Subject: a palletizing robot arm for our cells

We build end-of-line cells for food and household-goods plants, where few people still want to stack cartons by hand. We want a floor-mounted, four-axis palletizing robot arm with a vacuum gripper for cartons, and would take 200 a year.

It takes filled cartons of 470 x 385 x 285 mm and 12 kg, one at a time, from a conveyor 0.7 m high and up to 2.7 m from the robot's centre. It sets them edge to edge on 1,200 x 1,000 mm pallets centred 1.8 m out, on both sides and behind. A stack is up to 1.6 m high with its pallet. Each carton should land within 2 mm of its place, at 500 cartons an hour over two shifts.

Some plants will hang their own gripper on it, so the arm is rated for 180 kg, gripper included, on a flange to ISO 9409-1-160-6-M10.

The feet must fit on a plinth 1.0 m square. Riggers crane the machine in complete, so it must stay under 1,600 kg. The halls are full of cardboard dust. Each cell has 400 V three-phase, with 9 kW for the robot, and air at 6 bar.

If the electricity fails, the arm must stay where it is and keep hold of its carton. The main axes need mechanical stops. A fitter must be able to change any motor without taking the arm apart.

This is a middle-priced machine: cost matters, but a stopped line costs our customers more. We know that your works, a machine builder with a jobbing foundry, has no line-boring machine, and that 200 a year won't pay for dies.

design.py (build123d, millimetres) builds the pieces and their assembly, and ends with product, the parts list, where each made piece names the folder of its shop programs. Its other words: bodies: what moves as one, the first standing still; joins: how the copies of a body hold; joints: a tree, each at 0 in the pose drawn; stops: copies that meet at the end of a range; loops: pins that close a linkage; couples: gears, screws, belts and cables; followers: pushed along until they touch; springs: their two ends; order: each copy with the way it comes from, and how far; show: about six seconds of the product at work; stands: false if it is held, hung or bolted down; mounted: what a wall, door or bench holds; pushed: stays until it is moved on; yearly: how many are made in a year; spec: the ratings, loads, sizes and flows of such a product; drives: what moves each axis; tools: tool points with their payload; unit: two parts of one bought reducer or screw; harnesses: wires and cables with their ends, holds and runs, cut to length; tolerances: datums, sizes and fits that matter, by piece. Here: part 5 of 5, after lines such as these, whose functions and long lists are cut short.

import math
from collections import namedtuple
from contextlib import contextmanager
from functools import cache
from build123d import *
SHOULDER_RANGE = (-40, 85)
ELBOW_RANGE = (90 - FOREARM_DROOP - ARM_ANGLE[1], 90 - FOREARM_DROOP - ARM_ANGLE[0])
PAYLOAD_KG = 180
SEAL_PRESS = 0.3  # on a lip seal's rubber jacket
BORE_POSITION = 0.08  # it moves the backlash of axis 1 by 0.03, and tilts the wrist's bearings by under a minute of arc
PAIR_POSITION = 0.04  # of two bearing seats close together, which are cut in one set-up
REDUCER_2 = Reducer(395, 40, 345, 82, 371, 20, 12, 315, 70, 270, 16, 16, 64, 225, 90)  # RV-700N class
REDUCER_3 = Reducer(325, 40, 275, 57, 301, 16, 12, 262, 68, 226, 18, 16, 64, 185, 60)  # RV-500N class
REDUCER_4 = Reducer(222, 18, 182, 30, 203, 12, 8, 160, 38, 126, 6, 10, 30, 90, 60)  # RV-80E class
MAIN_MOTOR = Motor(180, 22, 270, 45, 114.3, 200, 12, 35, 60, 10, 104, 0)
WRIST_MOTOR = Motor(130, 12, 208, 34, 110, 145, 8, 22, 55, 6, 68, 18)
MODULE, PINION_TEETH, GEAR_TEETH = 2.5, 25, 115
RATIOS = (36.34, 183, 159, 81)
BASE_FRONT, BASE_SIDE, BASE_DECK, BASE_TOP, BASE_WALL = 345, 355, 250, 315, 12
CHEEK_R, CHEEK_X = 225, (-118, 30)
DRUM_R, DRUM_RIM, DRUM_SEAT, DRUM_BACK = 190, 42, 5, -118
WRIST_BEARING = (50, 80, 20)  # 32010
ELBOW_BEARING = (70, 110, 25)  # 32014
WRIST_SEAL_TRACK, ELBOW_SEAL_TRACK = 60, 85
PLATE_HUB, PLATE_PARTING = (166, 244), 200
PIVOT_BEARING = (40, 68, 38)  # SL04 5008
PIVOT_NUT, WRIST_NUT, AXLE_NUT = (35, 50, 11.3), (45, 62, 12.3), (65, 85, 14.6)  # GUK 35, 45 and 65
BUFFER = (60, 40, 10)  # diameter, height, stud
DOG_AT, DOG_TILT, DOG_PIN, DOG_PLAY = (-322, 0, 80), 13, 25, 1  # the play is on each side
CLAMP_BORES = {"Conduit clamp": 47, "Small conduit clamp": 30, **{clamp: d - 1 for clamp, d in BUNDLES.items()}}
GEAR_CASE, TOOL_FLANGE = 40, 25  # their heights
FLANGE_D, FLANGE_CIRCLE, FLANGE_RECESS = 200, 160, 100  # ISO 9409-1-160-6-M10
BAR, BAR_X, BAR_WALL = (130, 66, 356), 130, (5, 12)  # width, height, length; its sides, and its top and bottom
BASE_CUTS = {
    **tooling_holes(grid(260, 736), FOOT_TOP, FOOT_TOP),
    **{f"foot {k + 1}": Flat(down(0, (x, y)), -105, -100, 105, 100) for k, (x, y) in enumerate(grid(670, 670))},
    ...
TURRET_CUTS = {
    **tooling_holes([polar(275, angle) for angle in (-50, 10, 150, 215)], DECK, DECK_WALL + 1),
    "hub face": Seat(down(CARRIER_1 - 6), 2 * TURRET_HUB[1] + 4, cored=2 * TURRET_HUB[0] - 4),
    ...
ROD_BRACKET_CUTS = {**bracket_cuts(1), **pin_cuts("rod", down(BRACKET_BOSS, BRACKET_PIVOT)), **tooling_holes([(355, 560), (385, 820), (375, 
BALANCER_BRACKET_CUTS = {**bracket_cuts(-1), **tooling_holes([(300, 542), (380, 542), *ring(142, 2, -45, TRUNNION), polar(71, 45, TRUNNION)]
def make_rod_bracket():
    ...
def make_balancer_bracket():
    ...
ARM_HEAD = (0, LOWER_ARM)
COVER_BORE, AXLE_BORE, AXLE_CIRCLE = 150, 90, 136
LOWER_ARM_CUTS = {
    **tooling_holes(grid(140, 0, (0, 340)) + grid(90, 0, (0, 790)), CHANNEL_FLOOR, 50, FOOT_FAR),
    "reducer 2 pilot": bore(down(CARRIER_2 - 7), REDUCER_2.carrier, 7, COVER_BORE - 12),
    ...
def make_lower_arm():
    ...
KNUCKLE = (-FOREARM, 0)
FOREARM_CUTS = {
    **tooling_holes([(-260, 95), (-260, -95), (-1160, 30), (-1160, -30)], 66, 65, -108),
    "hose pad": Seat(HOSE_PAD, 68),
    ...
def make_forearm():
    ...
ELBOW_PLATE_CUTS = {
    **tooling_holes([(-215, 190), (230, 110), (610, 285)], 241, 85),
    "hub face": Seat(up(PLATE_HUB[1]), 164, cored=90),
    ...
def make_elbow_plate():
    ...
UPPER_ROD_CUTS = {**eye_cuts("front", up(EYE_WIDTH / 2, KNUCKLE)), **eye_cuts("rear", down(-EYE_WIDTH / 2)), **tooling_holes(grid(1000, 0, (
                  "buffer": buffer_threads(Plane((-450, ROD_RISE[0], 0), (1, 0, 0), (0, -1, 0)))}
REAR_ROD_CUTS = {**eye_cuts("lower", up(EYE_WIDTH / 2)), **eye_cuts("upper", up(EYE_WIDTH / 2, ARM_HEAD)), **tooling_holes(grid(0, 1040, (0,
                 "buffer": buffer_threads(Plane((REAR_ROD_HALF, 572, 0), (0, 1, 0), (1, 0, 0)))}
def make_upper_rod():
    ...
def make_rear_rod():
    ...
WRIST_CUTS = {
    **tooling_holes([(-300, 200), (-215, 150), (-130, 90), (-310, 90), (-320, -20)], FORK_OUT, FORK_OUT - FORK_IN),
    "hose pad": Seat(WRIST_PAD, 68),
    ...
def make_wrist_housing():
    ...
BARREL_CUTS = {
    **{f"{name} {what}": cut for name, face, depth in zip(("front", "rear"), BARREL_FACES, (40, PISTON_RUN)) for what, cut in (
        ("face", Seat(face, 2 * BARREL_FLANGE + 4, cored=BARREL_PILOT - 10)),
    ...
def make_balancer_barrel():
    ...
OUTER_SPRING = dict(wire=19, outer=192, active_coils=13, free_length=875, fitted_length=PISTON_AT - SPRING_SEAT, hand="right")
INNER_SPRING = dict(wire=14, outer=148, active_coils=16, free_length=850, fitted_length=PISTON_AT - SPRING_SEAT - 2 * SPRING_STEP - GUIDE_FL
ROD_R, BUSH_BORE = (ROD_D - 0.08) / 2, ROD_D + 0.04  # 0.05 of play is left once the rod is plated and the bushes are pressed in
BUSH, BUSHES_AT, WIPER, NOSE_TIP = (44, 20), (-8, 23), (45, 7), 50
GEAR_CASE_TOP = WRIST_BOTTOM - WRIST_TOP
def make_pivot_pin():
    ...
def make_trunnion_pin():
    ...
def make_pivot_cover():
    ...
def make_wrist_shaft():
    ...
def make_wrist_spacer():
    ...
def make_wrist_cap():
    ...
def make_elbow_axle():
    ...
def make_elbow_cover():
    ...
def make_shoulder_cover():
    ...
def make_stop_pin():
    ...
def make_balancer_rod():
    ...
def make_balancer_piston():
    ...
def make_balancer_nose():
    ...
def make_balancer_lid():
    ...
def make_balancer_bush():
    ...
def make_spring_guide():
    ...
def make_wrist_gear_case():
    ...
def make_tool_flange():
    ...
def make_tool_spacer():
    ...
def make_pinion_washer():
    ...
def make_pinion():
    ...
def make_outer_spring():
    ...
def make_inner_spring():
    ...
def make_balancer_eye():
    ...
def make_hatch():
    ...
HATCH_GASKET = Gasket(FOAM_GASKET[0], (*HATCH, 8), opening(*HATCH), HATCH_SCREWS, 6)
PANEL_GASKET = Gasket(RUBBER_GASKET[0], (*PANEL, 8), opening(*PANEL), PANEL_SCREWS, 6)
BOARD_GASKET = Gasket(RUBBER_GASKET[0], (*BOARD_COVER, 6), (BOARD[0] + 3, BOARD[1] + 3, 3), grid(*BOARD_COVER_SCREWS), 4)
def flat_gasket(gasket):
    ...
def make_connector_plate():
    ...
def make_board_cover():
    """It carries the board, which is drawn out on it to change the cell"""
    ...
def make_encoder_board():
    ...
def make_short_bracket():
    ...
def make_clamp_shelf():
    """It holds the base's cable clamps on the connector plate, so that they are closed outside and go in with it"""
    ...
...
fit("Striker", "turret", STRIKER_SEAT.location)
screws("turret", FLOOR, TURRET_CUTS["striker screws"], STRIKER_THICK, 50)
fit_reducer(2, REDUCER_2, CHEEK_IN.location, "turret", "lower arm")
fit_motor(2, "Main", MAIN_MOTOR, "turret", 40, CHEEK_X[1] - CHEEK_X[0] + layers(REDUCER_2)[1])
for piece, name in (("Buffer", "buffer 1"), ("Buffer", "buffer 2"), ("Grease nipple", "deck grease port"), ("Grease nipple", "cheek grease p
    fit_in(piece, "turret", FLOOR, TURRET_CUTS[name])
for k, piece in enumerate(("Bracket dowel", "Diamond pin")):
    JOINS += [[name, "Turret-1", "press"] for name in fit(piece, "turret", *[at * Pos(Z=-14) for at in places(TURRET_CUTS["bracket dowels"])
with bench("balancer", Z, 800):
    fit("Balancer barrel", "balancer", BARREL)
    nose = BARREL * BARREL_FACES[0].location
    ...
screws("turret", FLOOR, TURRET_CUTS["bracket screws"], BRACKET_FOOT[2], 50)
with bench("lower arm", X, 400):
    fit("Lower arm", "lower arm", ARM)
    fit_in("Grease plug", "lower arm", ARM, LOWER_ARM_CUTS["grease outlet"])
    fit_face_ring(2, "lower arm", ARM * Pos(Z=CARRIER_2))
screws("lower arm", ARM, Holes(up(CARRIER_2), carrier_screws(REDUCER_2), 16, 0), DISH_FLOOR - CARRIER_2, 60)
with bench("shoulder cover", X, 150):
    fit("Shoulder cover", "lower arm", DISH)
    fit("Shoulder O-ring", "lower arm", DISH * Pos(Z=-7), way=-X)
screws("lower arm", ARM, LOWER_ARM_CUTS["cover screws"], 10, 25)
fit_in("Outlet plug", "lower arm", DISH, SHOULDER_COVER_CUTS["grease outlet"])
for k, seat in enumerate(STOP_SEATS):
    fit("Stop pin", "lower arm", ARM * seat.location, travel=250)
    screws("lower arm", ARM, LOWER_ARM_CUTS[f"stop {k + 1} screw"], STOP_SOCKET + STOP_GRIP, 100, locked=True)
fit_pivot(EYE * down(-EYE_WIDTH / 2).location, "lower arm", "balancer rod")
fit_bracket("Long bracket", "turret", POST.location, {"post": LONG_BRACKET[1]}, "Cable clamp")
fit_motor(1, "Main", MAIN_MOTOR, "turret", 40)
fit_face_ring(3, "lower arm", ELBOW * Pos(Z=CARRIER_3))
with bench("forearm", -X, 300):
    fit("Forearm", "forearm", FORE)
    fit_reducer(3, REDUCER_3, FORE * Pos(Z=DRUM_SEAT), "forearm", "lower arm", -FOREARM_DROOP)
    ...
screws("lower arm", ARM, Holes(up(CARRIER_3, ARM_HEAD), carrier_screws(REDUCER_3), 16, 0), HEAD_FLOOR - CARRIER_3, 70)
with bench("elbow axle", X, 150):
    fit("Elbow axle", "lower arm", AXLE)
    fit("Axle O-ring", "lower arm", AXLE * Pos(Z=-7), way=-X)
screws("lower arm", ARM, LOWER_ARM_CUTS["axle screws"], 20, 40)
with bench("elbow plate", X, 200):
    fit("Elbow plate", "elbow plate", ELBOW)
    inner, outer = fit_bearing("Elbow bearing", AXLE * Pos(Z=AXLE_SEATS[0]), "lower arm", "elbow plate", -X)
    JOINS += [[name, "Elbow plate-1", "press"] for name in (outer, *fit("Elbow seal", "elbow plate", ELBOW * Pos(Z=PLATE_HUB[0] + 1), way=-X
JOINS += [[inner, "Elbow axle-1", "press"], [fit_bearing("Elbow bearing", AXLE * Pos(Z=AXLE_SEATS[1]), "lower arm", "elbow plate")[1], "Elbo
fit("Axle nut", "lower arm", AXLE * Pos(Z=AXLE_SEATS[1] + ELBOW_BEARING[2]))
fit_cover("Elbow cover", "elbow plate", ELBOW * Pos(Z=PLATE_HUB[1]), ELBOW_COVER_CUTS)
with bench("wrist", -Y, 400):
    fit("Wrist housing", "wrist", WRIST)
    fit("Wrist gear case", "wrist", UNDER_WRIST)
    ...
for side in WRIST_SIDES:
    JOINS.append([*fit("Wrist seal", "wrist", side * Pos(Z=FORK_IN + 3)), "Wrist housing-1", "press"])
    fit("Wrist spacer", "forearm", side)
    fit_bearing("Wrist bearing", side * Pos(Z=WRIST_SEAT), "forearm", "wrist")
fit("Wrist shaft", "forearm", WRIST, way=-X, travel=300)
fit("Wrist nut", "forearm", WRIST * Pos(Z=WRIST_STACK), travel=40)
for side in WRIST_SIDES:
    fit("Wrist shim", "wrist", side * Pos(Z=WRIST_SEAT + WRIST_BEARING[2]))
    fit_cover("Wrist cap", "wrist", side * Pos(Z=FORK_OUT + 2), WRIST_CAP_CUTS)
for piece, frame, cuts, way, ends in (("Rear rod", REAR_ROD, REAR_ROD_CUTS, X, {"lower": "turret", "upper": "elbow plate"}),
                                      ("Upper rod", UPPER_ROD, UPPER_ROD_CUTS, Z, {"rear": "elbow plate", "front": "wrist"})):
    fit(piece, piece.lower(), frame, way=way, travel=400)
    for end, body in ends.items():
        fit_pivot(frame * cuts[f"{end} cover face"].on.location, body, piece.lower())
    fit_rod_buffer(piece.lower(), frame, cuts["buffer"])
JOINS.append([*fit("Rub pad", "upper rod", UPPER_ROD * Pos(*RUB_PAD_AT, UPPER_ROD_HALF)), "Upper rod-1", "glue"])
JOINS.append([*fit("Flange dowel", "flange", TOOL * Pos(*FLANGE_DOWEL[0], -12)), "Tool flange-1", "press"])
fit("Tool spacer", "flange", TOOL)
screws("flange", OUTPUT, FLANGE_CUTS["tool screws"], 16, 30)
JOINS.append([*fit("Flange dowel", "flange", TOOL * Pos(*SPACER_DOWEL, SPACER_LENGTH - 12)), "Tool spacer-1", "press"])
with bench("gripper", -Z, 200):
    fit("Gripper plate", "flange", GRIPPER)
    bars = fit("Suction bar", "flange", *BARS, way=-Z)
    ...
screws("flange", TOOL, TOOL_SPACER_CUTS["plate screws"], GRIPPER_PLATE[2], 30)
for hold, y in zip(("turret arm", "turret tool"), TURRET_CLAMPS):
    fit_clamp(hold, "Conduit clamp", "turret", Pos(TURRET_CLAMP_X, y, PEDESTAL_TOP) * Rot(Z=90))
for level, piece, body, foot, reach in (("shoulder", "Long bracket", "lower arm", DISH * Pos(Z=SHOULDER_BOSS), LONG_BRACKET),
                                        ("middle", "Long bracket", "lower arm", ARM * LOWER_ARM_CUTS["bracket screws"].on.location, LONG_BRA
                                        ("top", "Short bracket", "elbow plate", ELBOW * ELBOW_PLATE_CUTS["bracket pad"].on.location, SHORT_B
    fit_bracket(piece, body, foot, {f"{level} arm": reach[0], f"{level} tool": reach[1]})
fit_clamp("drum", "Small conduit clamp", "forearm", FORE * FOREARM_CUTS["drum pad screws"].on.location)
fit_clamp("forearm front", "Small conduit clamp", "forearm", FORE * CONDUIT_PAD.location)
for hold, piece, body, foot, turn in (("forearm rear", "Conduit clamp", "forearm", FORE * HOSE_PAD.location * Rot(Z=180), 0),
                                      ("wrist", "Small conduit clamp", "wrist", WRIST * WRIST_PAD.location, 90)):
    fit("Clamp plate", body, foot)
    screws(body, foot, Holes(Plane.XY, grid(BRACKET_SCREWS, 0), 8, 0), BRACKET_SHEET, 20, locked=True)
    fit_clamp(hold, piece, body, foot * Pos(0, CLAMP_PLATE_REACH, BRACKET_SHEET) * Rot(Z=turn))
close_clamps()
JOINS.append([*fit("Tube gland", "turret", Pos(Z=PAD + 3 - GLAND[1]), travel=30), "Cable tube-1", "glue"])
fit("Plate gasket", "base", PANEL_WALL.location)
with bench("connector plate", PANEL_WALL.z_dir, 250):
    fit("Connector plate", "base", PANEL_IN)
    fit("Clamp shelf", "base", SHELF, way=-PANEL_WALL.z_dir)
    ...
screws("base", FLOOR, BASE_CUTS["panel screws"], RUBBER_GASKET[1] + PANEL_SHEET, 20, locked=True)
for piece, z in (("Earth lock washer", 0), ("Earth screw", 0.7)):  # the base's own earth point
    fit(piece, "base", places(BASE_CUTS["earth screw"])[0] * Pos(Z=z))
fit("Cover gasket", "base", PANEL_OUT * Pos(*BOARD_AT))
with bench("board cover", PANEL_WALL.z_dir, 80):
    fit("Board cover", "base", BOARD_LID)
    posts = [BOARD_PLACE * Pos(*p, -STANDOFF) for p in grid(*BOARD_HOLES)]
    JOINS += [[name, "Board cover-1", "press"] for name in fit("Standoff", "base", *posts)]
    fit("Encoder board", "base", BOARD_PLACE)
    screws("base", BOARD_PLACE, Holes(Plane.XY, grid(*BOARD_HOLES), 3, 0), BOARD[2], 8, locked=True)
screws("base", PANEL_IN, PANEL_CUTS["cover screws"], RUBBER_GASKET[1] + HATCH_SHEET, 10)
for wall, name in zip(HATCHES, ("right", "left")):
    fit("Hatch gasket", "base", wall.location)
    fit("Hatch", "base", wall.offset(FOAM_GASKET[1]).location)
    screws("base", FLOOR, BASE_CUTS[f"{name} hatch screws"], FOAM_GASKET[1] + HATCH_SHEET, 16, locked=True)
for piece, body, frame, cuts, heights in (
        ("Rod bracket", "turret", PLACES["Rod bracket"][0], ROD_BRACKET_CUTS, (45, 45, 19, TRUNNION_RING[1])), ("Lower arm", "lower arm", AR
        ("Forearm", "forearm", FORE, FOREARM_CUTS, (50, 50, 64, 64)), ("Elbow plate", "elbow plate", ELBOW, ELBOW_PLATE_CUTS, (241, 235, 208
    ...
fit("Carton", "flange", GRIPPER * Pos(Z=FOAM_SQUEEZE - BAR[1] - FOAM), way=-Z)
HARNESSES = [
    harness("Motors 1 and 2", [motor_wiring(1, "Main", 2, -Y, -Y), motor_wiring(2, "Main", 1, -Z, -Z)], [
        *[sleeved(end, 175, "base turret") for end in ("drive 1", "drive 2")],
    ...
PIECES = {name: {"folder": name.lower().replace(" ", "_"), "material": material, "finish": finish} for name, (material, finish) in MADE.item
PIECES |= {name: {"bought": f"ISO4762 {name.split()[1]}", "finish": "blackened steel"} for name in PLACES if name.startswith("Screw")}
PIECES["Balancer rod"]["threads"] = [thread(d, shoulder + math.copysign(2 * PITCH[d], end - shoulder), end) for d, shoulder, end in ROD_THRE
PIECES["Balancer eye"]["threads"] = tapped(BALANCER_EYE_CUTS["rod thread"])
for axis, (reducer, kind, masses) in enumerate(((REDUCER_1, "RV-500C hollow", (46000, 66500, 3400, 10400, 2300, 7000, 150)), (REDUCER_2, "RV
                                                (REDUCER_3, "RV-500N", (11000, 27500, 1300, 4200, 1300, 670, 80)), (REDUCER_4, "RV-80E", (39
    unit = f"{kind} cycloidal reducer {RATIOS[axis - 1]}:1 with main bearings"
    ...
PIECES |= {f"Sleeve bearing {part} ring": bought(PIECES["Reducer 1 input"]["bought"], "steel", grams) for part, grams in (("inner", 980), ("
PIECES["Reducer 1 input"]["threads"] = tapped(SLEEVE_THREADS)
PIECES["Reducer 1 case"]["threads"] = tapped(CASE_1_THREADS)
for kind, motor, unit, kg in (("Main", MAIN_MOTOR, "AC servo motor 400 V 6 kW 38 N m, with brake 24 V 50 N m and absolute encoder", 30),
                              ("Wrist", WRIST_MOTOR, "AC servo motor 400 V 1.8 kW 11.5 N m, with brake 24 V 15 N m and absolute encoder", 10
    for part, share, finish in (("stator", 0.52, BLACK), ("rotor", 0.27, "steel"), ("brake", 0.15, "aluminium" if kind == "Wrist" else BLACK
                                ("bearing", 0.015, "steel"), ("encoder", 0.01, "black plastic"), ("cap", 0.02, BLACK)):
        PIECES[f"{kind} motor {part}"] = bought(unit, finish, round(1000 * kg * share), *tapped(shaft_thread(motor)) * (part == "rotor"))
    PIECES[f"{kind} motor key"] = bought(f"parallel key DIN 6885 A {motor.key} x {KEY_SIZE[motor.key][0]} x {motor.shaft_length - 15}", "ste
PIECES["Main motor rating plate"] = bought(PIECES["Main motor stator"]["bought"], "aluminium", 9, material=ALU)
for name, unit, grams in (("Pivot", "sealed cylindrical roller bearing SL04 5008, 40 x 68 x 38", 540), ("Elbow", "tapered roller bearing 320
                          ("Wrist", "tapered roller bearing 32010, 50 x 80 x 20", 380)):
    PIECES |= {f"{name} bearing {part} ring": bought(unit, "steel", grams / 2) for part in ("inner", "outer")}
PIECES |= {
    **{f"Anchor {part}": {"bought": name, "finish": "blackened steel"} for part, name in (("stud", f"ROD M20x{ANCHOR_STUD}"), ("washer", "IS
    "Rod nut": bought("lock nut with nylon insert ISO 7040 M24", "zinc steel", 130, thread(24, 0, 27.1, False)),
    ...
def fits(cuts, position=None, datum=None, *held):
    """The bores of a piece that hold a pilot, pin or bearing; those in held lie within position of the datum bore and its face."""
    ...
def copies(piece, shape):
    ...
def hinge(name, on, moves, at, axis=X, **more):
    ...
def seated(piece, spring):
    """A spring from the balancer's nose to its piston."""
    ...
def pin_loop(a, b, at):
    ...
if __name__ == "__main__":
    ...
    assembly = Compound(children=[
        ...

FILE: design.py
        *copies("Reducer 2 lip seal", lip_seal(REDUCER_2.carrier, REDUCER_2.carrier + 12, 8)),  # Reducer 2 lip seal
        *copies("Reducer 2 carrier", reducer_carrier(REDUCER_2)),  # Reducer 2 carrier
        *copies("Reducer 2 crankshaft", reducer_crankshaft(REDUCER_2)),  # Reducer 2 crankshaft
        *copies("Reducer 2 cycloid disc", reducer_disc(REDUCER_2)),  # Reducer 2 cycloid disc
        *copies("Reducer 2 O-ring", o_ring(REDUCER_2.pilot)),  # Reducer 2 O-ring
        *copies("Carrier 2 O-ring", face_ring(REDUCER_2.face_ring)),  # Carrier 2 O-ring
        *copies("Main motor stator", motor_stator(MAIN_MOTOR)),  # Main motor stator
        *copies("Main motor brake", motor_brake(MAIN_MOTOR)),  # Main motor brake
        *copies("Main motor encoder", motor_encoder(MAIN_MOTOR)),  # Main motor encoder
        *copies("Main motor cap", motor_cap(MAIN_MOTOR)),  # Main motor cap
        *copies("Main motor rating plate", make_rating_plate()),  # Main motor rating plate
        *copies("Main motor bearing", motor_bearing(MAIN_MOTOR)),  # Main motor bearing
        *copies("Main motor rotor", motor_rotor(MAIN_MOTOR)),  # Main motor rotor
        *copies("Main motor key", key_shape(MAIN_MOTOR)),  # Main motor key
        *copies("Reducer 2 input", reducer_input(REDUCER_2, MAIN_MOTOR, CHEEK_X[1] - CHEEK_X[0])),  # Reducer 2 input
        *copies("Buffer", buffer(*BUFFER)),  # Buffer
        *copies("Rod buffer", make_rod_buffer()),  # Rod buffer
        *copies("Grease nipple", make_grease_nipple()),  # Grease nipple
        *copies("Outlet plug", cap_screw(6, 8)),  # Outlet plug
        *copies("Grease plug", make_grease_plug()),  # Grease plug
        *copies("Bracket dowel", dowel(12, 30)),  # Bracket dowel
        *copies("Diamond pin", make_diamond_pin()),  # Diamond pin
        *copies("Balancer barrel", make_balancer_barrel()),  # Balancer barrel
        *copies("Trunnion pin", make_trunnion_pin()),  # Trunnion pin
        *copies("Balancer nose", make_balancer_nose()),  # Balancer nose
        *copies("Balancer bush", make_balancer_bush()),  # Balancer bush
        *copies("Rod wiper", lip_seal(2 * ROD_R, WIPER[0] + SEAL_PRESS, WIPER[1])),  # Rod wiper
        *copies("Outer spring", make_outer_spring()),  # Outer spring
        *copies("Inner spring", make_inner_spring()),  # Inner spring
        *copies("Spring guide", make_spring_guide()),  # Spring guide
        *copies("Balancer rod", make_balancer_rod()),  # Balancer rod
        *copies("Balancer piston", make_balancer_piston()),  # Balancer piston
        *copies("Guide ring", make_guide_ring()),  # Guide ring
        *copies("Rod nut", make_rod_nut()),  # Rod nut
        *copies("Balancer eye", make_balancer_eye()),  # Balancer eye
        *copies("Set screw", make_set_screw()),  # Set screw
        *copies("Balancer lid", make_balancer_lid()),  # Balancer lid
        *copies("Rod bracket", make_rod_bracket()),  # Rod bracket
        *copies("Pivot bearing inner ring", bearing_ring(PIVOT_BEARING, False)),  # Pivot bearing inner ring
        *copies("Pivot bearing outer ring", bearing_ring(PIVOT_BEARING, True)),  # Pivot bearing outer ring
        *copies("Pivot cover", make_pivot_cover()),  # Pivot cover
        *copies("Balancer bracket", make_balancer_bracket()),  # Balancer bracket
        *copies("Lower arm", make_lower_arm()),  # Lower arm
        *copies("Shoulder cover", make_shoulder_cover()),  # Shoulder cover

        *copies("Shoulder O-ring", o_ring(COVER_BORE)),  # Shoulder O-ring
        *copies("Stop pin", make_stop_pin()),  # Stop pin
        *copies("Pivot pin", make_pivot_pin()),  # Pivot pin
        *copies("Pivot nut", lock_nut(*PIVOT_NUT)),  # Pivot nut
        *copies("Pinion", make_pinion()),  # Pinion
        *copies("Pinion washer", make_pinion_washer()),  # Pinion washer
        *copies("Pinion screw with thread lock", sunk_screw(30)),  # Pinion screw with thread lock
        *copies("Trunnion screw with thread lock", sunk_screw(20)),  # Trunnion screw with thread lock
        *copies("Forearm", make_forearm()),  # Forearm
        *copies("Reducer 3 case", reducer_case(REDUCER_3)),  # Reducer 3 case
        *copies("Reducer 3 main bearing", reducer_bearing(REDUCER_3)),  # Reducer 3 main bearing
        *copies("Reducer 3 lip seal", lip_seal(REDUCER_3.carrier, REDUCER_3.carrier + 12, 8)),  # Reducer 3 lip seal
        *copies("Reducer 3 carrier", reducer_carrier(REDUCER_3)),  # Reducer 3 carrier
        *copies("Reducer 3 crankshaft", reducer_crankshaft(REDUCER_3)),  # Reducer 3 crankshaft
        *copies("Reducer 3 cycloid disc", reducer_disc(REDUCER_3)),  # Reducer 3 cycloid disc
        *copies("Reducer 3 O-ring", o_ring(REDUCER_3.pilot)),  # Reducer 3 O-ring
        *copies("Carrier 3 O-ring", face_ring(REDUCER_3.face_ring)),  # Carrier 3 O-ring
        *copies("Reducer 3 input", reducer_input(REDUCER_3, MAIN_MOTOR, DRUM_SEAT - DRUM_BACK)),  # Reducer 3 input
        *copies("Large grommet", make_large_grommet()),  # Large grommet
        *copies("Small grommet", make_small_grommet()),  # Small grommet
        *copies("Elbow axle", make_elbow_axle()),  # Elbow axle
        *copies("Axle O-ring", o_ring(AXLE_BORE)),  # Axle O-ring
        *copies("Elbow plate", make_elbow_plate()),  # Elbow plate
        *copies("Elbow bearing inner ring", bearing_ring(ELBOW_BEARING, False)),  # Elbow bearing inner ring
        *copies("Elbow bearing outer ring", bearing_ring(ELBOW_BEARING, True)),  # Elbow bearing outer ring
        *copies("Elbow seal", lip_seal(ELBOW_SEAL_TRACK, ELBOW_BEARING[1] + SEAL_PRESS, 8)),  # Elbow seal
        *copies("Axle nut", lock_nut(*AXLE_NUT)),  # Axle nut
        *copies("Elbow cover", make_elbow_cover()),  # Elbow cover
        *copies("Wrist housing", make_wrist_housing()),  # Wrist housing
        *copies("Wrist gear case", make_wrist_gear_case()),  # Wrist gear case
        *copies("Reducer 4 case", reducer_case(REDUCER_4)),  # Reducer 4 case
        *copies("Reducer 4 main bearing", reducer_bearing(REDUCER_4)),  # Reducer 4 main bearing
        *copies("Reducer 4 lip seal", lip_seal(REDUCER_4.carrier, REDUCER_4.carrier + 12, 8)),  # Reducer 4 lip seal
        *copies("Reducer 4 carrier", reducer_carrier(REDUCER_4)),  # Reducer 4 carrier
        *copies("Reducer 4 crankshaft", reducer_crankshaft(REDUCER_4)),  # Reducer 4 crankshaft
        *copies("Reducer 4 cycloid disc", reducer_disc(REDUCER_4)),  # Reducer 4 cycloid disc
        *copies("Reducer 4 O-ring", o_ring(REDUCER_4.pilot)),  # Reducer 4 O-ring
        *copies("Carrier 4 O-ring", face_ring(REDUCER_4.face_ring)),  # Carrier 4 O-ring
        *copies("Wrist motor stator", motor_stator(WRIST_MOTOR)),  # Wrist motor stator
        *copies("Wrist motor brake", motor_brake(WRIST_MOTOR)),  # Wrist motor brake
        *copies("Wrist motor encoder", motor_encoder(WRIST_MOTOR)),  # Wrist motor encoder
        *copies("Wrist motor cap", motor_cap(WRIST_MOTOR)),  # Wrist motor cap
        *copies("Wrist motor bearing", motor_bearing(WRIST_MOTOR)),  # Wrist motor bearing
        *copies("Wrist motor rotor", motor_rotor(WRIST_MOTOR)),  # Wrist motor rotor
        *copies("Wrist motor key", key_shape(WRIST_MOTOR)),  # Wrist motor key
        *copies("Reducer 4 input", reducer_input(REDUCER_4, WRIST_MOTOR, GEAR_CASE - GEAR_CASE_TOP)),  # Reducer 4 input
        *copies("Tool flange", make_tool_flange()),  # Tool flange
        *copies("Zero block", make_zero_block()),  # Zero block
        *copies("Wrist shaft", make_wrist_shaft()),  # Wrist shaft
        *copies("Wrist nut", lock_nut(*WRIST_NUT)),  # Wrist nut
        *copies("Wrist spacer", make_wrist_spacer()),  # Wrist spacer
        *copies("Wrist seal", lip_seal(WRIST_SEAL_TRACK, WRIST_BEARING[1] + SEAL_PRESS, 8)),  # Wrist seal
        *copies("Wrist bearing inner ring", bearing_ring(WRIST_BEARING, False)),  # Wrist bearing inner ring
        *copies("Wrist bearing outer ring", bearing_ring(WRIST_BEARING, True)),  # Wrist bearing outer ring
        *copies("Wrist shim", make_wrist_shim()),  # Wrist shim
        *copies("Wrist cap", make_wrist_cap()),  # Wrist cap
        *copies("Rear rod", make_rear_rod()),  # Rear rod
        *copies("Upper rod", make_upper_rod()),  # Upper rod
        *copies("Rub pad", make_rub_pad()),  # Rub pad
        *copies("Flange dowel", dowel(10, 24)),  # Flange dowel
        *copies("Tool spacer", make_tool_spacer()),  # Tool spacer
        *copies("Gripper plate", make_gripper_plate()),  # Gripper plate
        *copies("Suction bar", make_suction_bar()),  # Suction bar
        *copies("Cap gasket", flat_gasket(CAP_GASKET)),  # Cap gasket
        *copies("End cap", make_end_cap()),  # End cap
        *copies("Foam pad", make_foam_pad()),  # Foam pad
        *copies("Ejector", make_ejector()),  # Ejector
        *copies("Vacuum switch", make_vacuum_switch()),  # Vacuum switch
        *copies("Valve", make_valve()),  # Valve
        *copies("Carton sensor", make_carton_sensor()),  # Carton sensor
        *copies("Small conduit clamp", tube_clamp(CLAMP_BORES["Small conduit clamp"])),  # Small conduit clamp
        *copies("Conduit clamp", tube_clamp(CLAMP_BORES["Conduit clamp"])),  # Conduit clamp
        *copies("Short bracket", make_short_bracket()),  # Short bracket
        *copies("Clamp plate", make_clamp_plate()),  # Clamp plate
        *copies("Connector plate", make_connector_plate()),  # Connector plate
        *copies("Clamp shelf", make_clamp_shelf()),  # Clamp shelf
        *copies("Motor socket", make_heavy_socket()),  # Motor socket
        *copies("Encoder socket", make_heavy_socket()),  # Encoder socket
        *copies("Tool socket", bulkhead(16, 12)),  # Tool socket
        *copies("Bulkhead nut", make_bulkhead_nut()),  # Bulkhead nut
        *copies("Air inlet", bulkhead(8, 44)),  # Air inlet
        *copies("Earth lock washer", make_earth_lock_washer()),  # Earth lock washer
        *copies("Earth screw", cap_screw(6, 8)),  # Earth screw
        *copies("Board cover", make_board_cover()),  # Board cover
        *copies("Standoff", make_standoff()),  # Standoff
        *copies("Encoder board", make_encoder_board()),  # Encoder board
        *copies("Hatch", make_hatch()),  # Hatch
        *copies("Hatch gasket", flat_gasket(HATCH_GASKET)),  # Hatch gasket
        *copies("Plate gasket", flat_gasket(PANEL_GASKET)),  # Plate gasket
        *copies("Cover gasket", flat_gasket(BOARD_GASKET)),  # Cover gasket
        *copies("Hole plug", make_hole_plug()),  # Hole plug
        *copies("Carton", make_carton()),  # Carton
        *copies("Screw M3x8 with thread lock", cap_screw(3, 8)),  # Screw M3x8 with thread lock
        *copies("Screw M4x10", cap_screw(4, 10)),  # Screw M4x10
        *copies("Screw M5x10 with thread lock", cap_screw(5, 10)),  # Screw M5x10 with thread lock
        *copies("Screw M6x12", cap_screw(6, 12)),  # Screw M6x12
        *copies("Screw M6x16", cap_screw(6, 16)),  # Screw M6x16
        *copies("Screw M6x16 with thread lock", cap_screw(6, 16)),  # Screw M6x16 with thread lock
        *copies("Screw M6x20 with thread lock", cap_screw(6, 20)),  # Screw M6x20 with thread lock
        *copies("Screw M6x30 with thread lock", cap_screw(6, 30)),  # Screw M6x30 with thread lock
        *copies("Screw M6x60 with thread lock", cap_screw(6, 60)),  # Screw M6x60 with thread lock
        *copies("Screw M8x20 with thread lock", cap_screw(8, 20)),  # Screw M8x20 with thread lock
        *copies("Screw M8x25", cap_screw(8, 25)),  # Screw M8x25
        *copies("Screw M8x25 with thread lock", cap_screw(8, 25)),  # Screw M8x25 with thread lock
        *copies("Screw M8x80", cap_screw(8, 80)),  # Screw M8x80
        *copies("Screw M10x30", cap_screw(10, 30)),  # Screw M10x30
        *copies("Screw M10x40 with thread lock", cap_screw(10, 40)),  # Screw M10x40 with thread lock
        *copies("Screw M12x16", cap_screw(12, 16)),  # Screw M12x16
        *copies("Screw M12x40 with thread lock", cap_screw(12, 40)),  # Screw M12x40 with thread lock
        *copies("Screw M12x40", cap_screw(12, 40)),  # Screw M12x40
        *copies("Screw M12x50", cap_screw(12, 50)),  # Screw M12x50
        *copies("Screw M12x60", cap_screw(12, 60)),  # Screw M12x60
        *copies("Screw M12x70", cap_screw(12, 70)),  # Screw M12x70
        *copies("Screw M12x100 with thread lock", cap_screw(12, 100)),  # Screw M12x100 with thread lock
        *copies("Screw M16x50", cap_screw(16, 50)),  # Screw M16x50
        *copies("Screw M16x60", cap_screw(16, 60)),  # Screw M16x60
        *copies("Screw M16x70", cap_screw(16, 70)),  # Screw M16x70
        *copies("Screw M16x80", cap_screw(16, 80)),  # Screw M16x80
    ])

product = {
    "name": "Four-axis palletizing robot arm, 180 kg",
    "yearly": 200,
    "pieces": PIECES,
    "bodies": BODIES,
    "joins": JOINS,
    "joints": [
        hinge("turret", "base", "turret", Pos(Z=BASE_TOP), Z, range=[-180, 180]),
        hinge("shoulder", "turret", "lower arm", ARM * Pos(Z=CHEEK_X[1]), range=SHOULDER_RANGE, after={"elbow": 17}),
        # the controller also keeps the forearm between 120 degrees below level and 15 above it, just short of the upper rod's two buffers
        hinge("elbow", "lower arm", "forearm", ELBOW, range=ELBOW_RANGE, after={"shoulder": 55}),
        hinge("wrist pivot", "forearm", "wrist", WRIST),
        hinge("flange", "wrist", "flange", OUTPUT, Z, range=[-360, 360]),
        hinge("elbow plate", "lower arm", "elbow plate", ELBOW * Pos(Z=PLATE_PARTING)),
        hinge("rear rod", "turret", "rear rod", REAR_ROD),
        hinge("upper rod", "elbow plate", "upper rod", UPPER_ROD),
        hinge("balancer", "turret", "balancer", BARREL),
        {"name": "balancer rod", "type": "slide", "on": "balancer", "moves": "balancer rod", "at": xyz(nose.position), "axis": xyz(-Y), "range": [0, 312]},
        hinge("centre gear", "turret", "centre gear", Pos(Z=BASE_TOP), Z),
        hinge("rotor 1", "turret", "rotor 1", MOTORS[0], Z),
        hinge("rotor 2", "turret", "rotor 2", MOTORS[1]),
        hinge("rotor 3", "forearm", "rotor 3", MOTORS[2]),
        hinge("rotor 4", "wrist", "rotor 4", MOTORS[3], Z),
        hinge("dog", "base", "dog", DOG, range=[0, 2 * DOG_TILT]),
    ],
    "stops": [{"joint": "dog", "at": end, "between": ["Stop dog-1", pad]} for end, pad in zip((0, 2 * DOG_TILT), DOG_BUFFERS)],
    "followers": [{"joint": "dog", "between": ["Stop dog-1", "Striker-1"], "pushed": True}],
    "loops": [
        pin_loop("rear rod", "elbow plate", REAR_ROD * Pos(*ARM_HEAD)),
        pin_loop("upper rod", "wrist", UPPER_ROD * Pos(*KNUCKLE)),
        pin_loop("balancer rod", "lower arm", EYE),
    ],
    "couples": [
        {"follows": "centre gear", "drive": "turret", "ratio": RATIOS[0], "between": ["Reducer 1 input-1", "Reducer 1 crankshaft-1"], "unit": True},
        {"follows": "rotor 1", "drive": "centre gear", "ratio": -GEAR_TEETH / PINION_TEETH, "between": ["Pinion-1", "Centre gear-1"]},
        *[{"follows": f"rotor {axis}", "drive": joint, "ratio": way * RATIOS[axis - 1], "between": [f"Reducer {axis} input-1", f"Reducer {axis} crankshaft-1"], "unit": True}
          for axis, joint, way in ((2, "shoulder", 1), (3, "elbow", -1), (4, "flange", 1))],
    ],
    "drives": [
        {"joint": "turret", "by": ["Main motor stator-2", "Main motor rotor-2"], "rated": 4900, "peak": 12250, "speed": 105, "brake": True},
        # weight and payload ask about 10,000 N m here; with the balancer, about 5,800 N m at most are left for the drive
        {"joint": "shoulder", "by": ["Main motor stator-1", "Main motor rotor-1"], "rated": 5900, "peak": 17000, "speed": 105, "brake": True},
        {"joint": "elbow", "by": ["Main motor stator-3", "Main motor rotor-3"], "rated": 4900, "peak": 12250, "speed": 114, "brake": True},
        {"joint": "flange", "by": ["Wrist motor stator-1", "Wrist motor rotor-1"], "rated": 780, "peak": 1960, "speed": 240, "brake": True},
    ],
    "springs": [seated("Outer spring", OUTER_SPRING), seated("Inner spring", INNER_SPRING)],
    "tools": [{"on": "Tool flange-1", "at": xyz(TOOL.position), "payload_kg": PAYLOAD_KG}],
    "harnesses": HARNESSES,
    "order": ORDER,
    "show": [
        {"move": {"shoulder": -15, "elbow": 8}, "seconds": 0.8},
        {"move": {"turret": -70, "shoulder": 20, "elbow": -20, "flange": 70}, "seconds": 1.4},
        {"move": {"shoulder": 50, "elbow": -28}, "seconds": 1.1},
        {"move": {"shoulder": 20, "elbow": -20}, "seconds": 1.1},
        {"move": {"turret": 0, "shoulder": 0, "elbow": 0, "flange": 0}, "seconds": 1.6},
    ],
    "stands": False,
    "mounted": ["Base-1", *ANCHOR_STUDS],
    "tolerances": {piece: fits(*drawing) for piece, *drawing in (
        ("Base", BASE_CUTS), ("Turret", TURRET_CUTS, BORE_POSITION, "reducer 1 pilot", "motor 1 pilot", "tube bore"), ("Rod bracket", ROD_BRACKET_CUTS), ("Balancer bracket", BALANCER_BRACKET_CUTS),
        ("Balancer barrel", BARREL_CUTS), ("Lower arm", LOWER_ARM_CUTS), ("Forearm", FOREARM_CUTS), ("Elbow plate", ELBOW_PLATE_CUTS, PAIR_POSITION, "outer bearing seat", "inner bearing seat"),
        ("Rear rod", REAR_ROD_CUTS), ("Upper rod", UPPER_ROD_CUTS), ("Wrist housing", WRIST_CUTS, BORE_POSITION, "near bearing bore", "far bearing bore"))},
    "spec": {
        "grams": 1_410_000,
        "volts": 400,
        "watts": 9000,
        "mates": [["Tool flange-1", f"PCD {FLANGE_CIRCLE}"]],
        # the suction bars stand 0.6 bar below the room's air, not above it
        "flows": [{"of": "air", "bar": 0.6, "in": xyz((bar * Pos(Z=2 - BAR[1])).position), "out": xyz((ejector * Pos(Z=EJECTOR_TOP - 3)).position)}
                  for bar, ejector in zip(BARS, PLACES["Ejector"])],
    },
}
